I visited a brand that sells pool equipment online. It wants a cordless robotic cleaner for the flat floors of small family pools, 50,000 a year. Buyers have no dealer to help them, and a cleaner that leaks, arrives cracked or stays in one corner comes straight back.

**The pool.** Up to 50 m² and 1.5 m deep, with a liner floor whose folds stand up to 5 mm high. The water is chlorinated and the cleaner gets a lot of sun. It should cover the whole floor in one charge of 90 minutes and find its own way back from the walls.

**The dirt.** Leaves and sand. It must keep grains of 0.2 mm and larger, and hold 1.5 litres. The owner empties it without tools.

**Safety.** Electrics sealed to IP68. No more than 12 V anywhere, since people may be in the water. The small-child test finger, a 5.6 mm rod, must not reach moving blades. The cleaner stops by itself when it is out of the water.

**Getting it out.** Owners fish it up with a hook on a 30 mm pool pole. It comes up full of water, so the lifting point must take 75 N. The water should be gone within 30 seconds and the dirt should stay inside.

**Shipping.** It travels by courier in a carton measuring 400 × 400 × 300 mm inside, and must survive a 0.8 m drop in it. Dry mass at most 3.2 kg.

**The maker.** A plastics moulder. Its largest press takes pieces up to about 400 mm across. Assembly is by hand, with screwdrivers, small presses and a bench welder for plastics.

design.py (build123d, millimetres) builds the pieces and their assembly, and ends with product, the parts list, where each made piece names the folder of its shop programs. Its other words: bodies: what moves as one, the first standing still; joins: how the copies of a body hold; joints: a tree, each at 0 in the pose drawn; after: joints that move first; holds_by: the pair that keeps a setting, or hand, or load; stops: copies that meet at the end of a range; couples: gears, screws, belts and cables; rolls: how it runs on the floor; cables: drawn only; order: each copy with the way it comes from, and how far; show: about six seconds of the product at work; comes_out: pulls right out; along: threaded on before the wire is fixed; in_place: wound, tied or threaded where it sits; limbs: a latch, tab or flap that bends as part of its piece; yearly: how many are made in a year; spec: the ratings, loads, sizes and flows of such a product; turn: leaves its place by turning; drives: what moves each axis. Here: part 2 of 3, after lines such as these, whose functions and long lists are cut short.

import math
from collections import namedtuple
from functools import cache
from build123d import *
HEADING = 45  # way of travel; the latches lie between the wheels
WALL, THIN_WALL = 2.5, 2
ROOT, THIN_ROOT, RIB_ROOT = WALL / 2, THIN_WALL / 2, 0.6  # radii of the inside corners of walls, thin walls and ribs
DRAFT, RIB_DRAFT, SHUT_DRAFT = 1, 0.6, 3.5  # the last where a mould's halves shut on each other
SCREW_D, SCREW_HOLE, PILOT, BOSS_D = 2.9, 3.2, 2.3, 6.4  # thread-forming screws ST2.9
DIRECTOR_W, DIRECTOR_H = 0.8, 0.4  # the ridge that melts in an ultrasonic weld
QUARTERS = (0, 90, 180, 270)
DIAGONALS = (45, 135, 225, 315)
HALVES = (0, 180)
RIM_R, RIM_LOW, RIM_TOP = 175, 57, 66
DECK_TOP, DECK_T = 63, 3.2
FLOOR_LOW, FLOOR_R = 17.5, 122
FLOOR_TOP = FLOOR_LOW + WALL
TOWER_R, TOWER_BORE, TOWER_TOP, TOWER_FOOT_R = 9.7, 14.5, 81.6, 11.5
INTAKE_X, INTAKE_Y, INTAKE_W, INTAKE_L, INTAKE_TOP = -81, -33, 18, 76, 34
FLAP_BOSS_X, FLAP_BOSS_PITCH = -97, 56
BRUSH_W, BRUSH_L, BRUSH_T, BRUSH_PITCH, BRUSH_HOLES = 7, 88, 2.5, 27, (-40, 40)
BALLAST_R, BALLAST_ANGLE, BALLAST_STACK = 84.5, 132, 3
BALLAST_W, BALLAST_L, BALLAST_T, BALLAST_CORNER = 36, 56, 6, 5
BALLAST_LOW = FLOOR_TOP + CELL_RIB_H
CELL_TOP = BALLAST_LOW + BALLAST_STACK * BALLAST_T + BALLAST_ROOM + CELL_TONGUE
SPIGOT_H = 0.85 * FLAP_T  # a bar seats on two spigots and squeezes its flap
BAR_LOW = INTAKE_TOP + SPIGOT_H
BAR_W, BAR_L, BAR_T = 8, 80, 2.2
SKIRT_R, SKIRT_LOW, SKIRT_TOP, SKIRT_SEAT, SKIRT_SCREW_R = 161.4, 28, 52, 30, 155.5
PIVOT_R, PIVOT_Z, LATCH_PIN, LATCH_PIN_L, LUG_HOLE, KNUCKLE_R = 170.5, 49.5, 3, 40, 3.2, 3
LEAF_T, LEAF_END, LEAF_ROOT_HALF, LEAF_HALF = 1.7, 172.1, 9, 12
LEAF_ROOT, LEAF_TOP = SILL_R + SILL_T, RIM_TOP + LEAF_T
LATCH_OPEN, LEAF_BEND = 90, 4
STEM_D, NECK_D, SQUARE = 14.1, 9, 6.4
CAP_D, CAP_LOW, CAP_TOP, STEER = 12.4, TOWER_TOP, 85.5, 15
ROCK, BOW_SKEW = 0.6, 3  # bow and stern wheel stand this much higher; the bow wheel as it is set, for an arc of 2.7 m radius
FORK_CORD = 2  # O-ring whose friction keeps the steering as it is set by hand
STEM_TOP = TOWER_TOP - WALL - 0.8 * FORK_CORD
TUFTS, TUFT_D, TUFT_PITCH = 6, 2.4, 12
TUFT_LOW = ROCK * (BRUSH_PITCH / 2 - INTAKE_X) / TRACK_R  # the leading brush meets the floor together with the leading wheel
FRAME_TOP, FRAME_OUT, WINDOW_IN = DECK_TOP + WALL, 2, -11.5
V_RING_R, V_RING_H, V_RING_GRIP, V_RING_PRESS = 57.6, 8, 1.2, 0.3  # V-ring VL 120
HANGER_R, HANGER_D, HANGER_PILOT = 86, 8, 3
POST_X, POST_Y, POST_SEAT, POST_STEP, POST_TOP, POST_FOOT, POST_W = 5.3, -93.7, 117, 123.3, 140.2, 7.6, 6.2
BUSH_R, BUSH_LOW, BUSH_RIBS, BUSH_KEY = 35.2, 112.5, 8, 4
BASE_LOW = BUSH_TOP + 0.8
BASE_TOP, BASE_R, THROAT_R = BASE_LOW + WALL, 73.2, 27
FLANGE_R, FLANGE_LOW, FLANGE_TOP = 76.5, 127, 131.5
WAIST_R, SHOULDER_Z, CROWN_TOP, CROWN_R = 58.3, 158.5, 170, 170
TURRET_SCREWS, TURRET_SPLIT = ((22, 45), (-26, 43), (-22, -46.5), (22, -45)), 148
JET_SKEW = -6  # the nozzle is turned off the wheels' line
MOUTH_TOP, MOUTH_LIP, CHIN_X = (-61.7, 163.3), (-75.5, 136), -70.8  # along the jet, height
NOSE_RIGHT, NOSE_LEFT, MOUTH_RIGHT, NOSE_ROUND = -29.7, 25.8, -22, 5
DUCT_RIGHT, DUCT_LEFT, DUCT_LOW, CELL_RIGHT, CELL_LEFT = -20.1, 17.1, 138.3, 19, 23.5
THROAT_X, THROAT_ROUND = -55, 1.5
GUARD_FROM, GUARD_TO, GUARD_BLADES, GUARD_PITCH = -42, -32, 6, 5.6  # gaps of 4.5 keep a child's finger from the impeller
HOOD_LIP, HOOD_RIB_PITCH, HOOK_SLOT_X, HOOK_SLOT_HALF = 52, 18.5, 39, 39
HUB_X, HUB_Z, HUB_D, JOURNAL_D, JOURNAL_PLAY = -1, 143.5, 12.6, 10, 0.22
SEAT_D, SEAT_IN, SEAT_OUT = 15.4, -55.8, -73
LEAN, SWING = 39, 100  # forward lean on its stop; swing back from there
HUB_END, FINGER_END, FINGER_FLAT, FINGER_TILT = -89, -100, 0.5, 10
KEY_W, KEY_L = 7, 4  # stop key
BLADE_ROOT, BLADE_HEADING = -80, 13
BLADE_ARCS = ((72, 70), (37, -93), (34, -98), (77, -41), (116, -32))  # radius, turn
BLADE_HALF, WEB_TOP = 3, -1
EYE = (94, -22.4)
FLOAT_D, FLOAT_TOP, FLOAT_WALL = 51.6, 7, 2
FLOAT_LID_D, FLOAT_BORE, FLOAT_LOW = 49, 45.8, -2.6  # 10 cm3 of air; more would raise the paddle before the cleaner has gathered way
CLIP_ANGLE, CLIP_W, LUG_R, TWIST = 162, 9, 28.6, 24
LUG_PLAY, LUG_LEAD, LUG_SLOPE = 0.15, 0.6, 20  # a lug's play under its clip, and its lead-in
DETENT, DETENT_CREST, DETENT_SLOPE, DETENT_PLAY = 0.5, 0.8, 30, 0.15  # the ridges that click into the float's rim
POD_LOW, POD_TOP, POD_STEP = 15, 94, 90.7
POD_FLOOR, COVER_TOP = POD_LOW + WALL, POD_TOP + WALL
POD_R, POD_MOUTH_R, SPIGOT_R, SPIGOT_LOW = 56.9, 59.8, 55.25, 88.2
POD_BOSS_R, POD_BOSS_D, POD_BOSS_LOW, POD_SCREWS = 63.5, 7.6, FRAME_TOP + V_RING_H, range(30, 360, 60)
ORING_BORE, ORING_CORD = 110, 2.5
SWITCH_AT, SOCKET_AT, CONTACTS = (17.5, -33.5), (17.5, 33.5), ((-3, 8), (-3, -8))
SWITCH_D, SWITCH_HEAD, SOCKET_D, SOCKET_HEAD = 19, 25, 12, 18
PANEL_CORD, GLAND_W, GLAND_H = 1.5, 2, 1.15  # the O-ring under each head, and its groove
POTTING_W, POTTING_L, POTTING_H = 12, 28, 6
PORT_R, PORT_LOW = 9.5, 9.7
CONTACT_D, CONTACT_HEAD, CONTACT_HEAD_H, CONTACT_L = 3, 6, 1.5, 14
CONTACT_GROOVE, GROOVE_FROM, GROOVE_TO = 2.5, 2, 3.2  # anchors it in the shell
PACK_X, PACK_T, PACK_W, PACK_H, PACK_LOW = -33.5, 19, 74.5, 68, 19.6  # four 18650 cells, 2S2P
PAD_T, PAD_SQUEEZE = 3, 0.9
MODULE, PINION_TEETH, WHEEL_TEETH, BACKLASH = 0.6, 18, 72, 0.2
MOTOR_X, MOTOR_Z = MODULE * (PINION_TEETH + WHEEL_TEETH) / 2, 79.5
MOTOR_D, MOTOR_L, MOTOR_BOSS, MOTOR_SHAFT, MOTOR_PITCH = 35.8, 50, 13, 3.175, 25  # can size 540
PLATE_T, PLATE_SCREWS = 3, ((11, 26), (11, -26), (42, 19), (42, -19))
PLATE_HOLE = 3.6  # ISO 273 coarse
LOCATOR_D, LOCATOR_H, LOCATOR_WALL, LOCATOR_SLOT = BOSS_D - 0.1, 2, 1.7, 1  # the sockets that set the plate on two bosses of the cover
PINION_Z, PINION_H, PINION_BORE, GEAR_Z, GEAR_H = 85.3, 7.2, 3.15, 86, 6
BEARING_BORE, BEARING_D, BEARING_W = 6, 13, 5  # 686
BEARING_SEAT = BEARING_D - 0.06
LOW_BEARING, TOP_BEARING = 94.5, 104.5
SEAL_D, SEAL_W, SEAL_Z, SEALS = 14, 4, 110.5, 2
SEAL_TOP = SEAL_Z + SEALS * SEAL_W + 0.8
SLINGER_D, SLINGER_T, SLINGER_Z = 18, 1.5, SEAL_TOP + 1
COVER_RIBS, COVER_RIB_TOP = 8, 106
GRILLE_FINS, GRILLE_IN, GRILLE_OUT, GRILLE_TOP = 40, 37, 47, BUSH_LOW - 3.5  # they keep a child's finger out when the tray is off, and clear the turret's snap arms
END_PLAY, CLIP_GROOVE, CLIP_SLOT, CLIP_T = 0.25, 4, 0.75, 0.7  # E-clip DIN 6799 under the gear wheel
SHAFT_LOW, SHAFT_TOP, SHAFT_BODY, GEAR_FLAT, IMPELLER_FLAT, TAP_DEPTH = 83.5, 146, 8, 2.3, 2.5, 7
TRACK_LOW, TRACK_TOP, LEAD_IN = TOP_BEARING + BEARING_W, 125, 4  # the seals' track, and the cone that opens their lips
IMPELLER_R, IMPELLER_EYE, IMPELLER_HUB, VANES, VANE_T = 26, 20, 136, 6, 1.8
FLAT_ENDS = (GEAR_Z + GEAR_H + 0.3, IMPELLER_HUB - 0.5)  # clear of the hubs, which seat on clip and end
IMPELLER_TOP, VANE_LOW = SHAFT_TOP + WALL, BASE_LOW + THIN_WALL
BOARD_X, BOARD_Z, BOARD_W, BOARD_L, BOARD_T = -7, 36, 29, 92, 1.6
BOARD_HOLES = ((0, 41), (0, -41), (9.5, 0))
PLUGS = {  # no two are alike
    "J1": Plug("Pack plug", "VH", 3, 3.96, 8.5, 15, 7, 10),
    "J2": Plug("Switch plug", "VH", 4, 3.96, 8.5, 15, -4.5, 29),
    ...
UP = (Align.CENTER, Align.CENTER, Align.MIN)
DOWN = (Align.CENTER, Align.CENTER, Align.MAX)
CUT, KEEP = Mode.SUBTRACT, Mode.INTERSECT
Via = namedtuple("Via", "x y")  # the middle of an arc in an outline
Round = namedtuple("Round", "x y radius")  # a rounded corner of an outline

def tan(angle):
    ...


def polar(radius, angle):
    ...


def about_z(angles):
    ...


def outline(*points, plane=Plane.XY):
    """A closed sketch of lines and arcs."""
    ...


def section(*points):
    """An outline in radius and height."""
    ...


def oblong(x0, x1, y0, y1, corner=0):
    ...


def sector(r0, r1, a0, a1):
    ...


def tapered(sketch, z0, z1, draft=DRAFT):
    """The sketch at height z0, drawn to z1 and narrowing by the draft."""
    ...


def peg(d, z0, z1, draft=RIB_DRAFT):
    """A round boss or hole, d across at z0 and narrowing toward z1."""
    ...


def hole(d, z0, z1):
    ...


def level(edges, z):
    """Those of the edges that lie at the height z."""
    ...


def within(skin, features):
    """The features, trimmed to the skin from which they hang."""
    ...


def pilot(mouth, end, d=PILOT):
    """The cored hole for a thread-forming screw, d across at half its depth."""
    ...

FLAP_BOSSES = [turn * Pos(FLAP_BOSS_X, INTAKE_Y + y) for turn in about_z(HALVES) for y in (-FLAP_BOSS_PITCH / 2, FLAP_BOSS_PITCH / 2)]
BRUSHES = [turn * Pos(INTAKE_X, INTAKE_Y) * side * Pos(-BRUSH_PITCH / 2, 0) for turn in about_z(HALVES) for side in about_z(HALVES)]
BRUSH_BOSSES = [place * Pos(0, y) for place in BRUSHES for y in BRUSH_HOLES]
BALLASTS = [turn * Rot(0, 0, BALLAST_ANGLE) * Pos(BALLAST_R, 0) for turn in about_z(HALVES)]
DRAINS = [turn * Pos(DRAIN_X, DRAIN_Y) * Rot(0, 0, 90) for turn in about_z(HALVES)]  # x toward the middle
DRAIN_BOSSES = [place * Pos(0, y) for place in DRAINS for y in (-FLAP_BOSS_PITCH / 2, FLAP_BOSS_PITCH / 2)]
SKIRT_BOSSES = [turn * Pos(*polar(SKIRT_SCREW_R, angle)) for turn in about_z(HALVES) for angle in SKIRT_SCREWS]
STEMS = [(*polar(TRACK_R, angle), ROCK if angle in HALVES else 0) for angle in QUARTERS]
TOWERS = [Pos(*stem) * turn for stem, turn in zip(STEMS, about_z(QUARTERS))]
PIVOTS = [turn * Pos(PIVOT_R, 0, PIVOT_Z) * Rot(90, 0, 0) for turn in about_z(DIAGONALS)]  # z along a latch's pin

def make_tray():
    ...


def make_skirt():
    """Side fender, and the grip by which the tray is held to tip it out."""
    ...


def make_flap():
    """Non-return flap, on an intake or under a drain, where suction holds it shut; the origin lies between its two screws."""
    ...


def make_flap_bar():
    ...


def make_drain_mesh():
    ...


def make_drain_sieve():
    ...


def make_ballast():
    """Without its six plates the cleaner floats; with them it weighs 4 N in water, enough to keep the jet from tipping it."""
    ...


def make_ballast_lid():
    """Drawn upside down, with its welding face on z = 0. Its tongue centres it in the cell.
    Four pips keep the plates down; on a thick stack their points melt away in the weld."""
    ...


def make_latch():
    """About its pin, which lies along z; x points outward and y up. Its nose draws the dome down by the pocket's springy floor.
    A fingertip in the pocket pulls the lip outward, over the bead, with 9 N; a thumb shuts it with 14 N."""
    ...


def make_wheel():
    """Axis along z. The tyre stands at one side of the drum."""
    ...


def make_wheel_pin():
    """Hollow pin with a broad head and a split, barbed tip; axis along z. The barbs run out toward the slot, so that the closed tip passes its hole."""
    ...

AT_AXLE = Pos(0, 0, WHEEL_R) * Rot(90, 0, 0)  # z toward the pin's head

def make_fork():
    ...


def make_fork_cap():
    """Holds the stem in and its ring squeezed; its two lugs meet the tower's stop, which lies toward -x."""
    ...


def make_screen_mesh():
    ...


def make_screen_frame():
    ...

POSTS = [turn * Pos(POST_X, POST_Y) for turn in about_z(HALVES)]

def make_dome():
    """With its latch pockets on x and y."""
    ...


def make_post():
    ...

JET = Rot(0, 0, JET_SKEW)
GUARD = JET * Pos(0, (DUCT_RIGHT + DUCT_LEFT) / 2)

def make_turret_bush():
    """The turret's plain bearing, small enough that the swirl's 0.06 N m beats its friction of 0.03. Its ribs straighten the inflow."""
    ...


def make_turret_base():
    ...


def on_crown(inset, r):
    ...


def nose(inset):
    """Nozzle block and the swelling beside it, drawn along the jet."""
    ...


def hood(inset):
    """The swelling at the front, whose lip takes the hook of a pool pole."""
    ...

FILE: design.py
@cache
def cap_skin(inset):
    """The turret's cap as a solid, inset from its outer face."""
    low, rim, waist = FLANGE_LOW - (1 if inset else 0), FLANGE_R - 1.1 * inset, WAIST_R - inset
    with BuildPart() as skin:
        revolve(section((0, low), (rim, low), (rim - 0.15, FLANGE_TOP - 0.7 - 0.85 * inset), (rim - 1, FLANGE_TOP - inset), Via(65.5 - 0.7 * inset, 137.5 - 0.75 * inset), (waist + 2, 148 - 0.2 * inset),
                        (waist, SHOULDER_Z - 0.75 * inset), on_crown(inset, waist - 1.6 + 0.4 * inset), Via(*on_crown(inset, 30)), on_crown(inset, 0)), Axis.Z)
        add(JET * nose(inset))
        add(hood(inset))
        if not inset:
            fillet(skin.edges(Select.NEW).sort_by(SortBy.LENGTH)[-1], THIN_ROOT)  # the hood's foot
    return skin.part


def volute(out):
    """Plan of the pump chamber, along the jet; it widens anticlockwise from the tongue to the duct."""
    right, left = DUCT_RIGHT - 0.4 - out, DUCT_LEFT + 0.4 + out
    start = (THROAT_X - out, right) if out else Round(THROAT_X, right, THROAT_ROUND)
    return outline(start, (-21.5 - 0.3 * out, right), Via(*polar(31 + out, 270)), polar(34.5 + out, 0), Via(*polar(39 + out, 90)), (-40 - 0.6 * out, left), (THROAT_X - out, left))


ALONG_JET = Plane((0, 0, 0), x_dir=(0, 1, 0), z_dir=(1, 0, 0)).location  # z along the duct, inward
ALONG_HUB = Pos(HUB_X, 0, HUB_Z) * Rot(-90, 0, 0)  # z along the paddle's axis, inward


def nozzle_cores():
    """The duct and the blind cell beside it; both widen outward on their right."""
    top, mouth = MOUTH_TOP[1] - THIN_WALL, (MOUTH_TOP[0] + MOUTH_LIP[0]) / 2
    cores = []
    for right, left, end in ((DUCT_RIGHT, DUCT_LEFT, THROAT_X + 1), (CELL_RIGHT, CELL_LEFT, THROAT_X - 3)):
        with BuildPart() as core:
            add(ALONG_JET * tapered(oblong(right - 5, left + 0.2, DUCT_LOW - 0.2, top + 0.1), -80, end, RIB_DRAFT))
            split(bisect_by=Plane((mouth, right, 0), z_dir=(*polar(1, 90 - JET_SKEW + RIB_DRAFT), 0)))  # square to the paddle's axis
        cores.append(JET * core.part)
    return cores


def cap_walls():
    """The cap's shell and the walls that hang from its crown."""
    skin, room = cap_skin(THIN_WALL / 2), JET * tapered(volute(0), BASE_TOP, CROWN_TOP, RIB_DRAFT)
    duct = JET * tapered(oblong(-80, THROAT_X - 0.8, DUCT_RIGHT - 2.2, NOSE_LEFT), CROWN_TOP, DUCT_LOW - THIN_WALL)
    guard = tapered(oblong(GUARD_FROM, GUARD_TO, -1, 1, 0.8), CROWN_TOP, BASE_TOP, RIB_DRAFT)
    with BuildPart() as cap:
        add(cap_skin(0))
        add(cap_skin(THIN_WALL), mode=CUT)
        # the block in which the duct is cored, and the screw bosses
        add(within(skin, [duct, *[Pos(*screw) * peg(BOSS_D + 0.4, CROWN_TOP, TURRET_SPLIT) for screw in TURRET_SCREWS]]))
        fillet(cap.edges(Select.NEW), THIN_ROOT)
        # the pump chamber's wall
        add(within(skin, JET * tapered(volute(2.05), CROWN_TOP, BASE_TOP, RIB_DRAFT) - room))
        roots = cap.edges(Select.NEW)
        inner = roots.filter_by(lambda edge: room.distance_to(edge @ 0.5) < 0.01)
        outer = (roots - inner).filter_by(lambda edge: edge.length > 15 and (abs((edge % 0.5).Z) < 0.5 or (edge @ 0.5).Y > 0))
        fillet(inner + outer, THIN_ROOT)
        # the finger guard
        add(within(skin, [GUARD * place * guard for place in GridLocations(0, GUARD_PITCH, 1, GUARD_BLADES)]))
        fillet(cap.edges(Select.NEW), RIB_ROOT)
    return cap.part


def seat_web():
    """The inner end of the paddle's bearing, which hangs from the crown."""
    half = SEAT_D / 2 + 0.3
    with BuildPart() as web:
        extrude(section((HUB_X - half, HUB_Z), Via(HUB_X, HUB_Z - half), (HUB_X + half, HUB_Z), (HUB_X + half + 0.4, CROWN_TOP), (HUB_X - half - 0.4, CROWN_TOP)), 70, dir=(0, -1, 0))
        add(tapered(oblong(-20, 20, -80, SEAT_IN + 0.2), CROWN_TOP, BASE_TOP, RIB_DRAFT), mode=KEEP)
    return web.part


def hood_rib():
    with BuildPart() as rib:
        add(tapered(oblong(45, 75, -0.8, 0.8), CROWN_TOP, 140, RIB_DRAFT))
        extrude(section((HOOD_LIP + 0.8, 168), (HOOD_LIP + 6, 150), (70, 143), (70, 168)), 2, both=True, mode=KEEP)
    return rib.part


def hook_slot():
    near, lip, half = HOOK_SLOT_X, HOOD_LIP, HOOK_SLOT_HALF
    with BuildSketch() as slot:
        add(outline((near - 8, 11 - half), Via(near - 4, 3.5 - half), (near + 6, -half - 1), Via(lip, 0), (near + 6, half + 1), Via(near - 4, half - 3.5), (near - 8, half - 11), Via(near, 0)))
        fillet(slot.vertices(), 2.5)
    return slot.sketch


def journal_d(y):
    """The paddle's journal has the taper of its bore."""
    return JOURNAL_D + 2 * (SEAT_IN - y) * tan(RIB_DRAFT)


def seat_bore():
    return peg(journal_d(SEAT_OUT) + JOURNAL_PLAY, SEAT_OUT, SEAT_IN + 1)


def key_notch():
    """The room that the paddle's key sweeps; its two ends are the stops."""
    ends, reach = [Rot(0, 0, 90 + LEAN - turn) for turn in (0, SWING)], SEAT_D / 2 + 0.3
    with BuildSketch() as notch:
        add(sector(2, reach, 90 + LEAN - SWING, 90 + LEAN))
        with Locations(ends):
            add(oblong(1, reach, -KEY_W / 2, KEY_W / 2))
    return notch.sketch


@cache
def make_turret_cap():
    with BuildPart() as cap:
        add(cap_walls())
        add(within(cap_skin(THIN_WALL / 2), [seat_web(), *[place * hood_rib() for place in GridLocations(0, HOOD_RIB_PITCH, 1, 3)]]))
        with Locations(TURRET_SCREWS):
            add(pilot(TURRET_SPLIT, TURRET_SPLIT + 11.6), mode=CUT)
        add(nozzle_cores(), mode=CUT)
        add(JET * tapered(hook_slot(), CROWN_TOP, 154, 2), mode=CUT)
        with Locations(ALONG_HUB):
            add(peg(SEAT_D + 0.3, SEAT_IN - 1, SEAT_OUT))
            fillet(cap.edges(Select.NEW), THIN_ROOT)
            add(seat_bore(), mode=CUT)
            add(tapered(key_notch(), SEAT_OUT, SEAT_OUT + KEY_L + 0.2, 0), mode=CUT)
        with Locations(polar(73, 199.2)):
            add(tapered(oblong(-0.55, 0.55, -2, 2), 135, FLANGE_LOW + 1), mode=CUT)  # drain
    return cap.part


# ---------------------------------------------------------------- Paddle
def blade(inset):
    """The blade's outline: x runs from the hub to the tip, y along the hub."""
    with BuildSketch() as sketch:
        with BuildLine():
            tangent = Vector(*polar(1, BLADE_HEADING))
            start = point = Vector(0, BLADE_ROOT) + Vector(tangent.Y, -tangent.X) * inset
            for radius, turn in BLADE_ARCS:
                arc = JernArc(point, tangent, radius + math.copysign(inset, turn), turn)
                point, tangent = arc @ 1, arc % 1
            Polyline(point, point - tangent * (point.X / tangent.X), start)
        make_face()
    return sketch.sketch


ALONG_Y = Rot(-90, 0, 0)  # z along +y
AT_CLIPS = [Pos(*EYE) * turn for turn in about_z((CLIP_ANGLE, CLIP_ANGLE + 180))]
FLAT_NORMAL = 180 + LEAN - FINGER_TILT  # of the finger's flat, from the blade's x toward its z


def finger_flat():
    """What is taken off the hub's end to leave the half-round finger."""
    with BuildPart() as flat:
        add(ALONG_Y * Rot(0, 0, -FLAT_NORMAL) * tapered(oblong(-FINGER_FLAT, 12, -12, 12), FINGER_END - 1, HUB_END + 1, 0))
        add(tapered(oblong(-20, 20, FINGER_END - 5, HUB_END), -12, 12), mode=KEEP)
    return flat.part


def journal_bore():
    return ALONG_Y * peg(4.4, SEAT_IN + 4, SEAT_OUT + 1)


def hub_pockets():
    """They keep the walls of hub and finger even."""
    return [tapered(oblong(-3.8, 3.8, HUB_END + 2.2, SEAT_OUT - 2.5, 1.5), -HUB_D / 2 - 1, 3.2), tapered(oblong(0.6, 3.9, FINGER_END + 2.2, HUB_END - 0.7, 1), -HUB_D / 2 - 1, 2.8)]


def clip_window():
    """The room under a clip, through which it is moulded."""
    return tapered(oblong(FLOAT_D / 2 + 0.2, LUG_R + 0.7, -CLIP_W / 2 - 0.3, CLIP_W / 2 + 0.3), -BLADE_HALF, WEB_TOP + THIN_WALL, 0)


@cache
def make_paddle():
    journal, hub, groove, shoulder = JOURNAL_D / 2, HUB_D / 2, SEAT_IN + 0.1, SEAT_OUT - 0.1
    with BuildPart() as paddle:
        add(tapered(blade(0), 0, BLADE_HALF, 2))
        add(tapered(blade(0), 0, -BLADE_HALF, 2))
        add(tapered(blade(THIN_WALL), BLADE_HALF, WEB_TOP, 2), mode=CUT)
        # journal with the groove for its E-clip, hub and finger
        revolve(outline((0, groove + 3.2), (journal - 0.5, groove + 3), (journal, groove + 2.5), (journal, groove + 1.1), (3.5, groove + 1), (3.5, groove), (journal, groove - 0.1),
                        (journal_d(shoulder) / 2, shoulder), (hub, shoulder - 0.1), (hub, FINGER_END + 0.3), (0, FINGER_END)), Axis.Y)
        add(finger_flat(), mode=CUT)
        add(journal_bore(), mode=CUT)
        add([tapered(oblong(0.7 - SEAT_D / 2, -2.6, shoulder - 1, shoulder + KEY_L), 0, side, RIB_DRAFT) for side in (-KEY_W / 2, KEY_W / 2)])  # stop key
        add(hub_pockets(), mode=CUT)
        # the eye, and two clips that the float's lugs twist under
        with Locations(EYE):
            add(hole(FLOAT_LID_D + 0.4, -BLADE_HALF, WEB_TOP), mode=CUT)
            add(tapered(sector(FLOAT_D / 2 + 0.6, LUG_R + 3, CLIP_ANGLE + 15, CLIP_ANGLE + 36), -BLADE_HALF, WEB_TOP, 0), mode=CUT)  # drain
        with Locations(AT_CLIPS):
            add(float_clip())
            add(clip_window(), mode=CUT)
            add(float_detent(0))
    return paddle.part


def float_clip():
    """A roof over a lug, with an end wall to stop it."""
    inner, half = FLOAT_D / 2 + 0.4, CLIP_W / 2
    return tapered(oblong(inner, LUG_R + 2.4, -half - 2, half), WEB_TOP, WEB_TOP + THIN_WALL + 2.4)


def float_detent(out):
    """A ridge under the float's rim or, larger by out, its notch. It lies a quarter turn from a clip, where the blade can bend to let it pass."""
    crest, top = DETENT_CREST / 2 + out, WEB_TOP + DETENT + out
    foot = crest + (top - WEB_TOP) / tan(DETENT_SLOPE)
    with BuildPart() as ridge:
        add(tapered(oblong(-2 * foot, 2 * foot, FLOAT_LID_D / 2 + 0.3 - out, FLOAT_D / 2 + out), WEB_TOP, top, SHUT_DRAFT))
        extrude(section((-foot, WEB_TOP), (foot, WEB_TOP), (crest, top), (-crest, top)), FLOAT_D, both=True, mode=KEEP)
    return ridge.part


def float_lug():
    """Its leading edge, toward -y, slopes to slide under the clip."""
    half, top, root = CLIP_W / 2 + 0.1, WEB_TOP + THIN_WALL - LUG_PLAY, FLOAT_D / 2 - 1.5
    side = outline((-half, WEB_TOP), (half, WEB_TOP), (half, top), (LUG_LEAD / tan(LUG_SLOPE) - half, top), (-half, top - LUG_LEAD), plane=Plane.YZ.offset(root))
    with BuildPart() as lug:
        extrude(side, LUG_R - 0.1 - root, dir=(1, 0, 0))
    return lug.part


def make_float_cup():
    with BuildPart() as cup:
        add(peg(FLOAT_D, WEB_TOP, FLOAT_TOP, DRAFT))
        fillet(cup.edges().sort_by(Axis.Z)[-1], 1.2)
        with Locations(about_z(HALVES)):
            add(float_lug())
            add(float_detent(DETENT_PLAY), mode=CUT)
        add(peg(FLOAT_BORE, WEB_TOP, FLOAT_TOP - FLOAT_WALL, DRAFT), mode=CUT)
        fillet(level(cup.edges(), FLOAT_TOP - FLOAT_WALL), THIN_ROOT)
    return cup.part


def make_float_lid():
    """Its tongue centres it in the cup; the ridge in the middle of its land melts into the cup's rim."""
    out, tongue, ridge = FLOAT_LID_D / 2, FLOAT_BORE / 2 - 0.08, (FLOAT_LID_D + FLOAT_BORE) / 4
    with BuildPart() as lid:
        revolve(section((0, FLOAT_LOW), (out - 0.4, FLOAT_LOW), (out, FLOAT_LOW + 0.5), (out, WEB_TOP),
                        (ridge + DIRECTOR_W / 2, WEB_TOP), (ridge, WEB_TOP + DIRECTOR_H), (ridge - DIRECTOR_W / 2, WEB_TOP),
                        (tongue, WEB_TOP), (tongue - 0.1, WEB_TOP + 1.5), (tongue - 1.2, WEB_TOP + 1.5), (tongue - 1.4, WEB_TOP), (0, WEB_TOP)), Axis.Z)
    return lid.part


# ---------------------------------------------------------------- Power pod
POD_BOSSES = [Rot(0, 0, angle) * Pos(POD_BOSS_R, 0) for angle in POD_SCREWS]
BOARD = Pos(BOARD_X, 0, BOARD_Z) * Rot(0, 0, 180)
BOARD_BOSSES = [(BOARD_X - x, -y) for x, y in BOARD_HOLES]
CONTACT_BOSS, PANEL = 7.5, WALL + GLAND_H


def potting_well(out):
    x, half_w, half_l = CONTACTS[0][0], POTTING_W / 2 + out, POTTING_L / 2 + out
    return oblong(x - half_w, x + half_w, -half_l, half_l, half_w - 0.5)


def potting_room():
    return tapered(potting_well(0), POD_FLOOR + POTTING_H + 1, POD_FLOOR, RIB_DRAFT)


@cache
def make_pod_shell():
    gland, flare = SPIGOT_R + 0.8 * ORING_CORD, POD_STEP - 5.5
    with BuildPart() as shell:
        revolve(section((0, POD_LOW), (POD_R - 2, POD_LOW), Via(POD_R - 0.6, POD_LOW + 0.6), (POD_R, POD_LOW + 2), (POD_R + 1, flare), (POD_MOUTH_R - 0.1, flare + 3), (POD_MOUTH_R, POD_TOP),
                        (gland + 0.5, POD_TOP), (gland, POD_TOP - 0.8), (gland, POD_STEP), (SPIGOT_R + 0.2, POD_STEP), (POD_R - WALL - 0.3, POD_FLOOR + 0.8), (POD_R - WALL - 1.1, POD_FLOOR), (0, POD_FLOOR)), Axis.Z)
        with Locations(POD_BOSSES):
            add(peg(POD_BOSS_D, POD_TOP, POD_BOSS_LOW))
            add(tapered(oblong(-5.2, -2, -1.2, 1.2), POD_TOP, POD_STEP - 2, RIB_DRAFT))
            add(tapered(oblong(-6.8, -2, -1.15, 1.15), POD_STEP - 2, POD_BOSS_LOW, RIB_DRAFT))
            add(pilot(POD_TOP, POD_TOP - 12), mode=CUT)
            add(peg(3.8, POD_BOSS_LOW, POD_TOP - 13.6), mode=CUT)
        # cradle of the pack
        front, back, end = PACK_X + PACK_T / 2 + 0.2, PACK_X - PACK_T / 2 - 0.2, PACK_W / 2 + 0.2
        for rib in (oblong(front, front + 1.7, -28, 28), oblong(back - 1.7, back, -18, 18), oblong(PACK_X - 1, PACK_X + 7, end, end + 1.7), oblong(PACK_X - 1, PACK_X + 7, -end - 1.7, -end)):
            add(tapered(rib, POD_FLOOR - 1, POD_FLOOR + 16, RIB_DRAFT))
        with Locations(BOARD_BOSSES):
            add(peg(BOSS_D, POD_FLOOR - 1, BOARD_Z))
            add(pilot(BOARD_Z, POD_FLOOR + 1), mode=CUT)
        # the heads of switch and socket seat on the floor, each over the groove of its O-ring
        for place, d, head in ((SWITCH_AT, SWITCH_D, SWITCH_HEAD), (SOCKET_AT, SOCKET_D, SOCKET_HEAD)):
            with Locations(place):
                add(peg(head + 2, POD_FLOOR, POD_LOW + PANEL))
                add(hole(d + 2 * GLAND_W, POD_LOW, POD_LOW + GLAND_H), mode=CUT)
        with Locations(SWITCH_AT):
            add(hole(SWITCH_D + 0.2, POD_LOW, POD_LOW + PANEL), mode=CUT)
        with Locations(SOCKET_AT):
            add(tapered(socket_neck(0.1), POD_LOW, POD_LOW + PANEL, 0), mode=CUT)
            add(peg(2 * PORT_R + 4, POD_LOW, PORT_LOW, DRAFT))
            add(peg(2 * PORT_R, PORT_LOW, POD_LOW), mode=CUT)
        # the water contacts stand in a well that is filled with resin
        add(tapered(potting_well(1.7), POD_FLOOR, POD_FLOOR + POTTING_H + 1, RIB_DRAFT))
        add(potting_room(), mode=CUT)
        with Locations(CONTACTS):
            add(peg(CONTACT_BOSS, POD_FLOOR, POD_FLOOR + WALL))
        with Locations([(x, y, POD_LOW) for x, y in CONTACTS]):
            add(make_water_contact(), mode=CUT)  # moulded in
    return shell.part


def hanger_arm():
    """One of four arms that hang the pod in the dome; its socket takes the dome's boss."""
    with BuildPart() as arm:
        add(tapered(outline((50, -6), (HANGER_R, -6), Via(HANGER_R + 6, 0), (HANGER_R, 6), (50, 6)), POD_TOP, COVER_TOP + 6.5))
        add(tapered(oblong(45, HANGER_R - 6.2, -4.2, 4.2), COVER_TOP + 7, COVER_TOP), mode=CUT)
        extrude(section((49, COVER_TOP), (62, COVER_TOP + 6.6), (49, COVER_TOP + 6.6)), 7, both=True, mode=CUT)
        with Locations((HANGER_R, 0)):
            add(peg(HANGER_D + 0.5, COVER_TOP + 7, COVER_TOP), mode=CUT)
            add(hole(3.8, POD_TOP, COVER_TOP), mode=CUT)
    return arm.part


def cover_rib():
    """Stiffens the cover against the water's pressure, and leads the inflow to the throat."""
    with BuildPart() as rib:
        add(tapered(oblong(SEAL_D / 2 + 1, POD_MOUTH_R - 1.5, -0.8, 0.8), COVER_TOP - 0.5, COVER_RIB_TOP, RIB_DRAFT))
        extrude(section((BUSH_R, COVER_RIB_TOP), (POD_MOUTH_R, COVER_TOP + 2), (POD_MOUTH_R, COVER_RIB_TOP)), 2, both=True, mode=CUT)
    return rib.part


@cache
def make_pod_cover():
    tower, seal, seat, shoulder = SEAL_D / 2 + 2.3, SEAL_D / 2, BEARING_SEAT / 2, BEARING_D / 2 - 0.8
    with BuildPart() as cover:
        # plate, spigot for the O-ring, and the tower with the seats of both bearings 686 and both lip seals 8 x 14 x 4
        revolve(section((seat + 0.5, POD_TOP), (SPIGOT_R - 2.1, POD_TOP), (SPIGOT_R - 1.95, SPIGOT_LOW), (SPIGOT_R - 0.6, SPIGOT_LOW), (SPIGOT_R - 0.03, SPIGOT_LOW + 1.5), (SPIGOT_R + 0.02, POD_TOP),
                        (POD_MOUTH_R, POD_TOP), (POD_MOUTH_R - 0.2, COVER_TOP), (tower + 0.15, COVER_TOP), (tower - 0.1, SEAL_TOP), (seal + 0.4, SEAL_TOP), (seal + 0.02, SEAL_TOP - 0.8), (seal - 0.06, SEAL_Z),
                        (seat + 0.2, SEAL_Z), (seat, SEAL_Z - 0.6), (seat, TOP_BEARING), (shoulder, TOP_BEARING), (shoulder + 0.05, LOW_BEARING + BEARING_W), (seat, LOW_BEARING + BEARING_W),
                        (seat, LOW_BEARING)), Axis.Z)
        with PolarLocations(0, COVER_RIBS, 180 / COVER_RIBS):
            add(cover_rib())
        with PolarLocations(0, GRILLE_FINS, 180 / COVER_RIBS):  # every fifth fin stands on a rib
            add(tapered(oblong(GRILLE_IN, GRILLE_OUT, -0.9, 0.9), COVER_TOP - 0.5, GRILLE_TOP, RIB_DRAFT))
        with Locations(about_z(QUARTERS)):
            add(hanger_arm())
        with Locations(POD_BOSSES):
            add(tapered(outline((-6, -4), (0, -4), Via(4, 0), (0, 4), (-6, 4)), POD_TOP, COVER_TOP))
            add(hole(SCREW_HOLE, POD_TOP, COVER_TOP), mode=CUT)
        with Locations(PLATE_SCREWS):
            add(peg(BOSS_D, POD_TOP, MOTOR_Z + PLATE_T))
            add(pilot(MOTOR_Z + PLATE_T, POD_TOP), mode=CUT)
        for x in (PACK_X - 4, PACK_X + 4):  # these bear on the pack's upper pad
            add(tapered(oblong(x - 0.8, x + 0.8, -30, 30), POD_TOP, PACK_LOW + PACK_H + PAD_T - PAD_SQUEEZE))
        front, back = PACK_X + PACK_T / 2 + 0.2, PACK_X - PACK_T / 2 - 0.2  # and these keep its top from swaying
        for rib in (oblong(front, front + 1.7, 16, 30), oblong(front, front + 1.7, -30, -16), oblong(back - 1.7, back, -18, 18)):
            add(tapered(rib, POD_TOP, PACK_LOW + PACK_H - 5, 1.5))
    return cover.part


def locator(slot):
    """A socket on the gear plate, longer along y by slot, with a lead-in."""
    def plan(d):
        with BuildSketch() as sketch:
            SlotOverall(d + slot, d, rotation=90) if slot else Circle(d / 2)
        return sketch.sketch

    low = MOTOR_Z + PLATE_T
    with BuildPart() as socket:
        add(tapered(plan(LOCATOR_D + 2 * LOCATOR_WALL), low, low + LOCATOR_H, RIB_DRAFT))
        add(tapered(plan(LOCATOR_D), low, low + LOCATOR_H, 0), mode=CUT)
        chamfer(socket.faces().sort_by(Axis.Z)[-1].inner_wires()[0].edges(), 0.4)
    return socket.part


def make_gear_plate():
    """Carries the motor. A round socket and a slotted one set the gears' centre distance; the far bosses only bear on its face."""
    top = MOTOR_Z + PLATE_T
    with BuildPart() as plate:
        with BuildSketch(Plane.XY.offset(MOTOR_Z)) as plan:
            Polygon((5.5, -33), (47.5, -23.5), (47.5, 23.5), (5.5, 33), align=None)
            fillet(plan.vertices(), 5)
        extrude(amount=PLATE_T)
        with Locations((MOTOR_X, 0)):
            add(hole(MOTOR_BOSS + 0.1, MOTOR_Z, top), mode=CUT)
            with GridLocations(0, MOTOR_PITCH, 1, 2):
                add(hole(3.4, MOTOR_Z, top), mode=CUT)
        for place, slot in zip(PLATE_SCREWS, (0, LOCATOR_SLOT)):
            with Locations(place):
                add(locator(slot))
        with Locations(PLATE_SCREWS):
            add(hole(PLATE_HOLE, MOTOR_Z, top), mode=CUT)
    return plate.part


def spur(teeth):
    """Involute teeth of 20 degrees, the first centred on +x."""
    pitch = MODULE * teeth / 2
    base, tip, root = pitch * math.cos(math.radians(20)), pitch + MODULE, pitch - 1.25 * MODULE

    def half(r):
        pressure = math.acos(base / max(r, base))
        return math.degrees((math.pi * MODULE - BACKLASH) / 4 / pitch + tan(20) - math.radians(20) - math.tan(pressure) + pressure)

    points = []
    for k in range(teeth):
        at = 360 * k / teeth
        points += [polar(root, at - half(root)), Via(*polar(pitch, at - half(pitch))), polar(tip, at - half(tip)),
                   polar(tip, at + half(tip)), Via(*polar(pitch, at + half(pitch))), polar(root, at + half(root))]
    return outline(*points)


def d_shape(d, flat):
    """A round with one flat toward +x."""
    y = math.sqrt(d**2 / 4 - flat**2)
    return outline((flat, -y), (flat, y), Via(-d / 2, 0))


def make_gear_wheel():
    """Drawn upside down. It lies between the shaft's clip and, with its nose, the lower bearing's inner ring; the flat takes the torque."""
    nose = GEAR_Z + GEAR_H + END_PLAY - LOW_BEARING
    with BuildPart() as gear:
        extrude(spur(WHEEL_TEETH), GEAR_H)
        for face, way in ((0, 1), (GEAR_H, -1)):
            revolve(section((5.6, face), (18.6, face), (18.4, face + 1.8 * way), (5.8, face + 1.8 * way)), Axis.Z, mode=CUT)
        add(peg(10.2, 0, nose, 24))
        add(tapered(d_shape(BEARING_BORE + 0.15, GEAR_FLAT + 0.08), GEAR_H, 0, 0), mode=CUT)
        add(hole(BEARING_BORE + 0.15, nose, 0), mode=CUT)
    return gear.part


def make_pinion():
    with BuildPart() as pinion:
        extrude(spur(PINION_TEETH), PINION_H)
        Cylinder(PINION_BORE / 2, PINION_H, align=UP, mode=CUT)
    return pinion.part


def make_impeller_shaft():
    """It hangs by its shoulder on the upper bearing. The seals pass the impeller's flat without touching it."""
    r, body, groove = BEARING_BORE / 2, SHAFT_BODY / 2, GEAR_Z - CLIP_SLOT
    with BuildPart() as shaft:
        revolve(section((0, SHAFT_LOW), (r - 0.4, SHAFT_LOW), (r, SHAFT_LOW + 0.4), (r, groove), (CLIP_GROOVE / 2, groove), (CLIP_GROOVE / 2, GEAR_Z), (r, GEAR_Z), (r, TRACK_LOW),
                        (body, TRACK_LOW), (body, TRACK_TOP), (r, TRACK_TOP + LEAD_IN), (r, SHAFT_TOP - 0.4), (r - 0.4, SHAFT_TOP), (0, SHAFT_TOP)), Axis.Z)
        add(tapered(oblong(GEAR_FLAT, 6, -6, 6), SHAFT_LOW, FLAT_ENDS[0], 0), mode=CUT)
        add(tapered(oblong(IMPELLER_FLAT, 6, -6, 6), FLAT_ENDS[1], SHAFT_TOP, 0), mode=CUT)
        add(hole(3, SHAFT_TOP - TAP_DEPTH, SHAFT_TOP), mode=CUT)  # M3
        add(hole(2.5, SHAFT_TOP - TAP_DEPTH - 2.5, SHAFT_TOP), mode=CUT)
    return shaft.part


def vane_plan(thickness):
    with BuildSketch() as plan:
        SlotArc(Edge.make_three_point_arc(polar(9, -6), polar(17, -26), polar(IMPELLER_R - 1.2, -49)), thickness)
    return plan.sketch


def impeller_eye(out=0):
    """The cone between the ring's bore and the disc's edge."""
    return peg(2 * (IMPELLER_EYE + out) + 1.2, BASE_LOW, IMPELLER_TOP, 3)


def make_impeller():
    """The vanes curve back for anticlockwise running: their inner parts hang from the disc, their outer parts stand on the ring."""
    turns = about_z(range(0, 360, 360 // VANES))
    with BuildPart() as disc:
        add(hole(2 * IMPELLER_R + 4, SHAFT_TOP, IMPELLER_TOP))
        add([peg(11, SHAFT_TOP, IMPELLER_HUB), *[turn * tapered(vane_plan(VANE_T + 0.6), SHAFT_TOP + 0.5, VANE_LOW, RIB_DRAFT) for turn in turns]])
        fillet([edge for edge in level(disc.edges(), SHAFT_TOP) if edge.length < math.pi * IMPELLER_R], THIN_ROOT)
        add(impeller_eye(), mode=KEEP)
    with BuildPart() as impeller:
        add(hole(2 * IMPELLER_R + 4, BASE_LOW, VANE_LOW))
        add([turn * tapered(vane_plan(VANE_T), VANE_LOW, IMPELLER_TOP - 0.5, RIB_DRAFT) for turn in turns])
        fillet([edge for edge in level(impeller.edges(), VANE_LOW) if edge.length < math.pi * IMPELLER_R], RIB_ROOT)
        add(hole(2 * IMPELLER_R, BASE_LOW, IMPELLER_TOP), mode=KEEP)
        add(impeller_eye(), mode=CUT)
        add(disc.part)
        add(tapered(d_shape(BEARING_BORE + 0.22, IMPELLER_FLAT + 0.11), IMPELLER_HUB, SHAFT_TOP, RIB_DRAFT), mode=CUT)
        add(hole(SCREW_HOLE, SHAFT_TOP, IMPELLER_TOP), mode=CUT)
    return impeller.part

def make_water_contact():
    """The head's back lies on z = 0; the lead's crimped socket slips on to the shank."""
    with BuildPart() as contact:
        Cylinder(CONTACT_HEAD / 2, CONTACT_HEAD_H, align=DOWN)
        chamfer(contact.edges().sort_by(Axis.Z)[0], 0.4)
        Cylinder(CONTACT_D / 2, CONTACT_L, align=UP)
        revolve(section((CONTACT_GROOVE / 2, GROOVE_FROM), (CONTACT_D, GROOVE_FROM), (CONTACT_D, GROOVE_TO), (CONTACT_GROOVE / 2, GROOVE_TO)), Axis.Z, mode=CUT)
    return contact.part


def make_port_cap():
    """Plugs the collar round the charging socket."""
    plug = PORT_R + 0.25
    with BuildPart() as cap:
        with BuildSketch():
            Circle(PORT_R + 2)
            with Locations((PORT_R, 0)):
                SlotOverall(2 * PORT_R + 2, 8)  # the tab to pull by
        extrude(amount=-1.5)
        revolve(section((plug - 1.8, 0), (plug, 0), (plug, 1.7), (plug - 0.6, 2.3), (plug - 1.7, 2.3)), Axis.Z)
    return cap.part


def make_pack_pad():
    with BuildPart() as pad:
        extrude(oblong(-7, 7, -32, 32, 3), PAD_T)
    return pad.part


def make_board():
    with BuildPart() as board:
        with BuildSketch():
            RectangleRounded(BOARD_W, BOARD_L, 3)
            with Locations(BOARD_HOLES):
                Circle(SCREW_HOLE / 2, mode=CUT)
            for plug in PLUGS.values():
                if plug.series == "VH":
                    with Locations((plug.x, plug.y)), GridLocations(plug.pitch, 0, plug.poles, 1):
                        Circle(1.7 / 2, mode=CUT)
        extrude(amount=BOARD_T)
    return board.part


# ---------------------------------------------------------------- Bought parts
@cache
def make_screw(d, length, tapping=True):
    """Pan head with a cross recess; the shank points to -z."""
    head, high = (1.9 * d, 0.83 * d) if tapping else (5.6, 2.4)
    tip, point = (0.1 * d, 0.8 * d) if tapping else (d / 2 - 0.35, 0.35)
    with BuildPart() as screw:
        revolve(section((0, -length), (tip, -length), (d / 2, point - length), (d / 2, 0), (head / 2, 0), (head / 2, 0.5 * high), Via(0.44 * head, 0.82 * high), (0.3 * head, high), (0, high)), Axis.Z)
        with BuildSketch(Plane.XY.offset(high)):
            Rectangle(d, 0.25 * d)
            Rectangle(0.25 * d, d)
        extrude(amount=-0.6 * high, mode=CUT)
    return screw.part


def make_ring(bore, outside, height):
    with BuildPart() as ring:
        Cylinder(outside / 2, height, align=UP)
        Cylinder(bore / 2, height, align=UP, mode=CUT)
    return ring.part


def make_o_ring(bore, cord):
    with BuildPart() as ring:
        Torus((bore + cord) / 2, cord / 2)
    return ring.part


def make_latch_pin():
    with BuildPart() as pin:
        Cylinder(LATCH_PIN / 2, LATCH_PIN_L)  # its three grooves stand 0.1 proud in the middle third
        chamfer(pin.edges().filter_by(GeomType.CIRCLE), 0.4)
    return pin.part


def make_e_clip(groove, outside, thickness):
    """DIN 6799; it opens toward +x."""
    gap, mouth = 0.415 * groove, 0.33 * outside
    with BuildPart() as clip:
        with BuildSketch():
            Circle(outside / 2)
            Circle(groove / 2, mode=CUT)
            Polygon((0, -gap), (gap, -gap), (outside / 2 + 1, -mouth), (outside / 2 + 1, mouth), (gap, gap), (0, gap), align=None, mode=CUT)
        extrude(amount=thickness)
    return clip.part


def make_v_ring():
    """Stretched on the pod, whose screw bosses back it. Its lip, on z = 0, shuts the way round the screen and holds the screen's ring on the tube."""
    shape = ((-V_RING_GRIP, V_RING_H), (5, V_RING_H), (6, 4.2), (2, 3.4), (7.6, 0.5), (7, -V_RING_PRESS), (5.8, -V_RING_PRESS), (0, 2.4), (-V_RING_GRIP, 2.4))
    with BuildPart() as ring:
        revolve(section(*[(V_RING_R + r, z) for r, z in shape]), Axis.Z)
    return ring.part


def make_potting():
    with BuildPart() as resin:
        add(potting_room())
        split(bisect_by=Plane.XY.offset(POD_FLOOR + POTTING_H), keep=Keep.BOTTOM)
        with Locations(CONTACTS):
            add(peg(CONTACT_BOSS, POD_FLOOR, POD_FLOOR + WALL), mode=CUT)
            add(hole(CONTACT_D, POD_FLOOR, POD_FLOOR + POTTING_H), mode=CUT)
    return resin.part


def make_shaft_seal():
    """Lip seal 8 x 14 x 4, with its spring toward the water at +z. Two stand in line, with grease between them."""
    r, room = SHAFT_BODY / 2, (SEAL_D - SHAFT_BODY) / 2
    ring = ((0.93, 0), (1, 0.1), (1, 0.9), (0.93, 1), (0.76, 1), (0.72, 0.95), (0.72, 0.28))
    lip = ((0.3, 0.28), (0.25, 0.42), (0.4, 0.6), (0.36, 0.88), (0.3, 0.95), (0.23, 0.95), (0, 0.72), (0.205, 0.28), (0.22, 0))
    with BuildPart() as seal:
        revolve(section(*[(r + a * room, b * SEAL_W) for a, b in ring], *[(r + a * SEAL_W, b * SEAL_W) for a, b in lip]), Axis.Z)
    return seal.part


def make_motor():
    """The front lies on z = 0; screws and terminals lie along y."""
    with BuildPart() as motor:
        Cylinder(MOTOR_D / 2, MOTOR_L - 7, align=DOWN)
        fillet(motor.edges().sort_by(Axis.Z)[-1], 0.9)
        Cylinder(MOTOR_D / 2 - 0.5, MOTOR_L, align=DOWN)  # end cap
        add(hole(MOTOR_BOSS, -MOTOR_L - 3, 4.5))
        add(hole(MOTOR_SHAFT + 0.04, -5.5, 5), mode=CUT)
        with Locations((0, 11.8, -MOTOR_L), (0, -11.8, -MOTOR_L)):
            Box(3.6, 0.4, 6, align=DOWN)
        with GridLocations(0, MOTOR_PITCH, 1, 2):
            add(hole(3, -4, 0), mode=CUT)
        with Locations((MOTOR_D / 2, 0, -12), (-MOTOR_D / 2, 0, -12)):
            Box(4, 12.5, 12, mode=CUT)  # cooling windows
    return motor.part


def make_motor_shaft():
    with BuildPart() as shaft:
        add(hole(MOTOR_SHAFT, -5.4, 13))
        chamfer(shaft.edges().sort_by(Axis.Z)[-1], 0.2)
    return shaft.part


def make_battery_pack():
    with BuildPart() as pack:
        with BuildSketch():
            SlotOverall(PACK_W, PACK_T, rotation=90)
        extrude(amount=PACK_H)
        with GridLocations(PACK_T + 8, (PACK_W - PACK_T) / 3, 2, 3):
            Cylinder(5, PACK_H, align=UP, mode=CUT)  # the sleeve shrinks in between the cells
    return pack.part


TAB_PITCH = 4.75


def make_switch():
    """Push switch for a hole of 19; the head's back lies on z = 0."""
    with BuildPart() as body:
        Cylinder(SWITCH_HEAD / 2, 2, align=UP)
        chamfer(body.edges().sort_by(Axis.Z)[-1], 0.8)
        Cylinder(SWITCH_D / 2, 16, align=DOWN)
        Cylinder(8.5, 30, align=DOWN)
        with Locations([(x, y, -30) for x, y in ((0, 0), *[polar(TAB_PITCH, angle) for angle in QUARTERS])]):
            Box(0.5, 2.8, 7, align=DOWN)
        add(hole(16.9, 1.75, 2), mode=CUT)  # light ring
        add(hole(14.7, -3.1, 2), mode=CUT)
    return body.part


def make_switch_button():
    with BuildPart() as button:
        add(hole(14.5, -0.5, 2.3))
        fillet(button.edges().sort_by(Axis.Z)[-1], 0.25)
    return button.part


def make_panel_nut(flats, thread, panel, height):
    with BuildPart() as nut:
        with BuildSketch(Plane.XY.offset(-panel)):
            RegularPolygon(flats / 2, 6, major_radius=False)
            Circle(thread / 2 + 0.02, mode=CUT)
        extrude(amount=-height)
    return nut.part


def socket_neck(out):
    with BuildSketch() as neck:
        Circle(SOCKET_D / 2 + out)
        Rectangle(14, 11 + 2 * out, mode=KEEP)
    return neck.sketch


def make_charging_socket():
    """For a barrel plug of 5.5 x 2.5; the flange's back lies on z = 0."""
    with BuildPart() as socket:
        extrude(socket_neck(0), -14)
        Cylinder(SOCKET_HEAD / 2, 2, align=UP)
        chamfer(socket.edges().sort_by(Axis.Z)[-1], 0.5)
        add(hole(6.3, -8, 2), mode=CUT)
        add(hole(2.45, -8, 1))
        with Locations([(0, y, -14) for y in (-4, 0, 4)]):
            Box(2.2, 0.4, 4.5, align=DOWN)
    return socket.part


def make_plug(kind):
    """A header with its keyed plug in it."""
    long = kind.poles * kind.pitch + (0 if kind.series == "VH" else 2)
    with BuildPart() as plug:
        Box(long, kind.wide, 0.6 * kind.high, align=UP)
        Box(long - 1, kind.wide - 2, kind.high, align=UP)
        with Locations((0, kind.wide / 2 - 0.6, 0.5 * kind.high)):
            Box(kind.pitch, 1.2, 0.45 * kind.high, align=UP)  # key and latch
        with GridLocations(kind.pitch, 0, kind.poles, 1):
            add(hole(0.7 * kind.pitch, kind.high - 3, kind.high), mode=CUT)
    return plug.part


def make_brush():
    """Soft tufts, far enough apart to let dirt through; those of an intake's second brush stand behind the gaps of the first."""
    with BuildPart() as brush:
        extrude(oblong(-BRUSH_W / 2, BRUSH_W / 2, -BRUSH_L / 2, BRUSH_L / 2, 2), -BRUSH_T)
        with Locations([(0, y) for y in BRUSH_HOLES]):
            add(hole(SCREW_HOLE, -BRUSH_T, 0), mode=CUT)
        with Locations((0, TUFT_PITCH / 4)), GridLocations(0, TUFT_PITCH, 1, TUFTS):
            add(hole(TUFT_D, -BRUSH_T, TUFT_LOW - FLOOR_LOW))
    return brush.part


# ---------------------------------------------------------------- Places
TRAVEL = Rot(0, 0, HEADING)
FLIP = Rot(180, 0, 0)
SETTINGS = (BOW_SKEW, 0, 0, 0)
FORKS = [TRAVEL * Pos(*stem) * turn for stem, turn in zip(STEMS, about_z(SETTINGS))]
FORK_CAPS = [TRAVEL * tower * Pos(0, 0, CAP_LOW) * turn for tower, turn in zip(TOWERS, about_z(SETTINGS))]
AXLES = [fork * AT_AXLE for fork in FORKS]
LATCHES = [TRAVEL * pivot for pivot in PIVOTS]
FLAPS = [TRAVEL * turn * Pos(FLAP_BOSS_X, INTAKE_Y, INTAKE_TOP) for turn in about_z(HALVES)]
DRAIN_FLAPS = [TRAVEL * place * Pos(0, 0, FLOOR_LOW) * FLIP for place in DRAINS]
PADDLE = TRAVEL * Pos(HUB_X, 0, HUB_Z) * Rot(0, LEAN - 90, 0)
FLOAT = PADDLE * AT_CLIPS[0]
MOTOR = Pos(MOTOR_X, 0, MOTOR_Z)
SWITCH = Pos(*SWITCH_AT, POD_LOW) * FLIP
SOCKET = Pos(*SOCKET_AT, POD_LOW) * FLIP
BEARINGS = [Pos(0, 0, LOW_BEARING), Pos(0, 0, TOP_BEARING)]
ON_BOARD = {name: BOARD * Pos(plug.x, plug.y, BOARD_T) for name, plug in PLUGS.items()}


def at_height(z, places, turn=Location()):
    return [Pos(0, 0, z) * (place if isinstance(place, Location) else Pos(*place)) * turn for place in places]


if __name__ == "__main__":
    short, long = make_screw(SCREW_D, 9.5), make_screw(SCREW_D, 13)
    latch, fork, fork_cap, wheel, wheel_pin = make_latch(), make_fork(), make_fork_cap(), make_wheel(), make_wheel_pin()
    skirt, flap, flap_bar, ballast, brush, post = make_skirt(), make_flap(), make_flap_bar(), make_ballast(), make_brush(), make_post()
    latch_pin, fork_ring = make_latch_pin(), make_o_ring(NECK_D, FORK_CORD)
    contact, pad, shaft_seal = make_water_contact(), make_pack_pad(), make_shaft_seal()
    drain_sieve, drain_mesh, ballast_lid = make_drain_sieve(), make_drain_mesh(), make_ballast_lid()
    inner_ring, outer_ring = make_ring(BEARING_BORE, 8.2, BEARING_W), make_ring(8.6, BEARING_D, BEARING_W)
    assembly = Compound(children=[
        TRAVEL * make_tray(),  # Tray-1
        *[TRAVEL * turn * skirt for turn in about_z(HALVES)],  # Skirt
        *[TRAVEL * place * short for place in at_height(SKIRT_LOW, SKIRT_BOSSES, FLIP)],  # Skirt screw
        *[TRAVEL * place * brush for place in at_height(FLOOR_LOW, BRUSHES)],  # Brush
        *[TRAVEL * place * short for place in at_height(FLOOR_LOW - BRUSH_T, BRUSH_BOSSES, FLIP)],  # Brush screw
        *[place * flap for place in FLAPS + DRAIN_FLAPS],  # Flap
        *[place * Pos(0, 0, SPIGOT_H) * flap_bar for place in FLAPS + DRAIN_FLAPS],  # Flap bar
        *[TRAVEL * place * short for place in at_height(BAR_LOW + BAR_T, FLAP_BOSSES)],  # Flap screw
        *[TRAVEL * place * drain_sieve for place in at_height(FLOOR_TOP, DRAINS)],  # Drain sieve
        *[TRAVEL * place * drain_mesh for place in at_height(FLOOR_TOP, DRAINS)],  # Drain mesh
        *[TRAVEL * place * long for place in at_height(FLOOR_LOW - SPIGOT_H - BAR_T, DRAIN_BOSSES, FLIP)],  # Drain screw
        *[TRAVEL * place * ballast for k in range(BALLAST_STACK) for place in at_height(BALLAST_LOW + k * BALLAST_T, BALLASTS)],  # Ballast
        *[TRAVEL * place * ballast_lid for place in at_height(CELL_TOP, BALLASTS, FLIP)],  # Ballast lid
        *[place * fork for place in FORKS],  # Fork
        *[place * fork_ring for place in at_height((STEM_TOP + TOWER_TOP - WALL) / 2, FORKS)],  # Fork ring
        *[place * fork_cap for place in FORK_CAPS],  # Fork cap
        *[place * short for place in at_height(CAP_TOP, FORKS)],  # Fork screw
        *[place * wheel for place in AXLES],  # Wheel
        *[place * wheel_pin for place in AXLES],  # Wheel pin
        *[place * latch for place in LATCHES],  # Latch
        *[place * latch_pin for place in LATCHES],  # Latch pin
        TRAVEL * Pos(0, 0, DECK_TOP) * make_screen_frame(),  # Screen frame-1
        TRAVEL * Pos(0, 0, DECK_TOP) * make_screen_mesh(),  # Screen mesh-1
        Pos(0, 0, FRAME_TOP) * make_v_ring(),  # Screen seal-1
        Location() * make_dome(),  # Dome-1
        *[TRAVEL * place * post for place in at_height(POST_SEAT, POSTS)],  # Post
        *[TRAVEL * place * long for place in at_height(POST_SEAT - WALL, POSTS, FLIP)],  # Post screw
        TRAVEL * make_turret_bush(),  # Turret bush-1
        TRAVEL * make_turret_base(),  # Turret base-1
        TRAVEL * make_turret_cap(),  # Turret cap-1
        *[TRAVEL * place * short for place in at_height(TURRET_SPLIT - THIN_WALL, TURRET_SCREWS, FLIP)],  # Turret screw
        PADDLE * make_paddle(),  # Paddle-1
        TRAVEL * ALONG_HUB * Pos(0, 0, SEAT_IN + 0.15) * Rot(0, 0, -90) * make_e_clip(7, 14, 0.9),  # Paddle clip-1
        FLOAT * make_float_cup(),  # Float cup-1
        FLOAT * make_float_lid(),  # Float lid-1
        Location() * make_pod_shell(),  # Pod shell-1
        Location() * make_pod_cover(),  # Pod cover-1
        Pos(0, 0, (POD_STEP + POD_TOP) / 2) * make_o_ring(ORING_BORE, ORING_CORD),  # Pod O-ring-1
        *[place * long for place in at_height(COVER_TOP, POD_BOSSES)],  # Pod screw
        *[place * make_screw(3.5, 13) for place in at_height(POD_TOP, [polar(HANGER_R, angle) for angle in QUARTERS], FLIP)],  # Hanger screw
        Location() * make_gear_plate(),  # Gear plate-1
        *[place * long for place in at_height(MOTOR_Z, PLATE_SCREWS, FLIP)],  # Plate screw
        MOTOR * make_motor(),  # Motor-1
        MOTOR * make_motor_shaft(),  # Motor shaft-1
        *[MOTOR * Pos(0, y, PLATE_T) * make_screw(3, 6, False) for y in (-MOTOR_PITCH / 2, MOTOR_PITCH / 2)],  # Motor screw
        Pos(MOTOR_X, 0, PINION_Z) * Rot(0, 0, 180 / PINION_TEETH) * make_pinion(),  # Pinion-1
        Pos(0, 0, GEAR_Z + GEAR_H) * FLIP * make_gear_wheel(),  # Gear wheel-1
        Pos(0, 0, GEAR_Z - CLIP_T) * Rot(0, 0, 90) * make_e_clip(CLIP_GROOVE, 9, CLIP_T),  # Gear clip-1
        Location() * make_impeller_shaft(),  # Impeller shaft-1
        *[place * inner_ring for place in BEARINGS],  # Bearing inner ring
        *[place * outer_ring for place in BEARINGS],  # Bearing outer ring
        *[Pos(0, 0, SEAL_Z + k * SEAL_W) * shaft_seal for k in range(SEALS)],  # Shaft seal
        Pos(0, 0, SLINGER_Z) * make_ring(SHAFT_BODY - 0.2, SLINGER_D, SLINGER_T),  # Slinger-1
        Location() * make_impeller(),  # Impeller-1
        Pos(0, 0, IMPELLER_TOP) * make_screw(3, 8, False),  # Impeller screw-1
        BOARD * make_board(),  # Board-1
        *[BOARD * place * short for place in at_height(BOARD_T, BOARD_HOLES)],  # Board screw
        ON_BOARD["J1"] * make_plug(PLUGS["J1"]),  # Pack plug-1
        ON_BOARD["J2"] * make_plug(PLUGS["J2"]),  # Switch plug-1
        ON_BOARD["J3"] * make_plug(PLUGS["J3"]),  # Motor plug-1
        ON_BOARD["J4"] * make_plug(PLUGS["J4"]),  # Charger plug-1
        ON_BOARD["J5"] * make_plug(PLUGS["J5"]),  # Contact plug-1
        Pos(PACK_X, 0, PACK_LOW) * make_battery_pack(),  # Battery pack-1
        *[Pos(PACK_X, 0, z) * pad for z in (POD_FLOOR, PACK_LOW + PACK_H - PAD_SQUEEZE)],  # Pack pad
        SWITCH * make_switch(),  # Switch-1
        SWITCH * make_switch_button(),  # Switch button-1
        SWITCH * make_panel_nut(22, SWITCH_D, PANEL, 3),  # Switch nut-1
        Pos(*SWITCH_AT, POD_LOW + GLAND_H / 2) * make_o_ring(SWITCH_D, PANEL_CORD),  # Switch seal-1
        SOCKET * make_charging_socket(),  # Charging socket-1
        SOCKET * make_panel_nut(14, SOCKET_D, PANEL, 4.3),  # Socket nut-1
        Pos(*SOCKET_AT, POD_LOW + GLAND_H / 2) * make_o_ring(SOCKET_D, PANEL_CORD),  # Socket seal-1
        Pos(*SOCKET_AT, PORT_LOW) * make_port_cap(),  # Port cap-1
        *[place * contact for place in at_height(POD_LOW, CONTACTS)],  # Water contact
        Location() * make_potting(),  # Contact potting-1
    ])


# ---------------------------------------------------------------- Product
def at(place, point=(0, 0, 0)):
    return [round(v, 3) for v in (place * Pos(*point)).position]


def way(place, direction):
    return at(Rot(*place.orientation), direction)


def copies(name, count):
    return [f"{name}-{k + 1}" for k in range(count)]


def made(name, material, finish, **more):
    return {name: {"folder": name.lower().replace(" ", "_"), "material": material, "finish": finish, **more}}


def tapping(*names, size="2.9x9.5", finish="stainless steel"):
    return {name: {"bought": f"TAPPING {size}", "material": "stainless steel 316", "finish": finish} for name in names}


def unit(name, bought, material, finish, grams, **more):
    return {name: {"bought": bought, "material": material, "finish": finish, "grams": grams, **more}}


def thread(male, d, pitch, z0, z1, y=0):
    return {"male": male, "d": d, "pitch": pitch, "from": [0, y, z0], "to": [0, y, z1]}


def put(names, direction, travel):
    return {"put": [names] if isinstance(names, str) else names, "from": direction, "travel": travel}


def lead(name, pole, d, colour, *points):
    """A wire from one pole of a plug, through (point, direction) pairs."""
    plug = PLUGS[name]
    start = at(ON_BOARD[name], ((pole - (plug.poles + 1) / 2) * plug.pitch, 0, plug.high - 2))
    return {"d": d, "finish": f"{colour} plastic", "through": [["frame", start, ABOVE], *[["frame", list(point), direction] for point, direction in points]]}


def leaf(k):
    """The floor of latch pocket k, as a limb of the dome."""
    turn = Rot(0, 0, HEADING + DIAGONALS[k - 1])
    corners = list(zip(at(turn, (LEAF_ROOT + 0.1, -LEAF_HALF - 0.2, RIM_TOP - 0.5)), at(turn, (LEAF_END + 0.2, LEAF_HALF + 0.2, LEAF_TOP + 1))))
    return {"name": f"leaf {k}", "of": "Dome-1", "box": [[min(c) for c in corners], [max(c) for c in corners]],
            "at": at(turn, (LEAF_ROOT, 0, RIM_TOP + LEAF_T / 2)), "axis": way(turn, (0, 1, 0)), "range": [0, LEAF_BEND]}


ABOVE, BELOW = [0, 0, 1], [0, 0, -1]
AHEAD, RIGHT = way(TRAVEL, (1, 0, 0)), way(TRAVEL, (0, -1, 0))
WHITE, BLACK, GREY = "#f2f3f1 plastic", "#1c1c1e plastic", "#34373c plastic"
MOTOR_NAME = "brushed DC motor 540, 7.4 V, 6400 rpm, 17 W, with suppression capacitors and thermal cut-out"
SWITCH_NAME = "sealed panel push button 19 mm, head 25, latching, flush, 5 A, LED ring 2 V, IP68"
SOCKET_NAME = "potted charging jack for a 5.5 x 2.5 plug, thread M12, flange 18, 5 A, IP68"
RATIO = WHEEL_TEETH / PINION_TEETH
FOUR = range(1, 5)
PLUG_COPIES = [f"{plug.name}-1" for plug in PLUGS.values()]
UPRIGHT_PADDLE, HOLD, RUN = LEAN, 2.2, 300
MOTOR_TAB, SWITCH_TAB, SOCKET_TAB, PACK_TAB = MOTOR_Z - MOTOR_L - 5, POD_LOW + 33, POD_LOW + 17.5, PACK_X + PACK_T / 2 - 0.5

product = {
    "name": "Cordless jet-driven pool floor cleaner",
    "yearly": 50000,
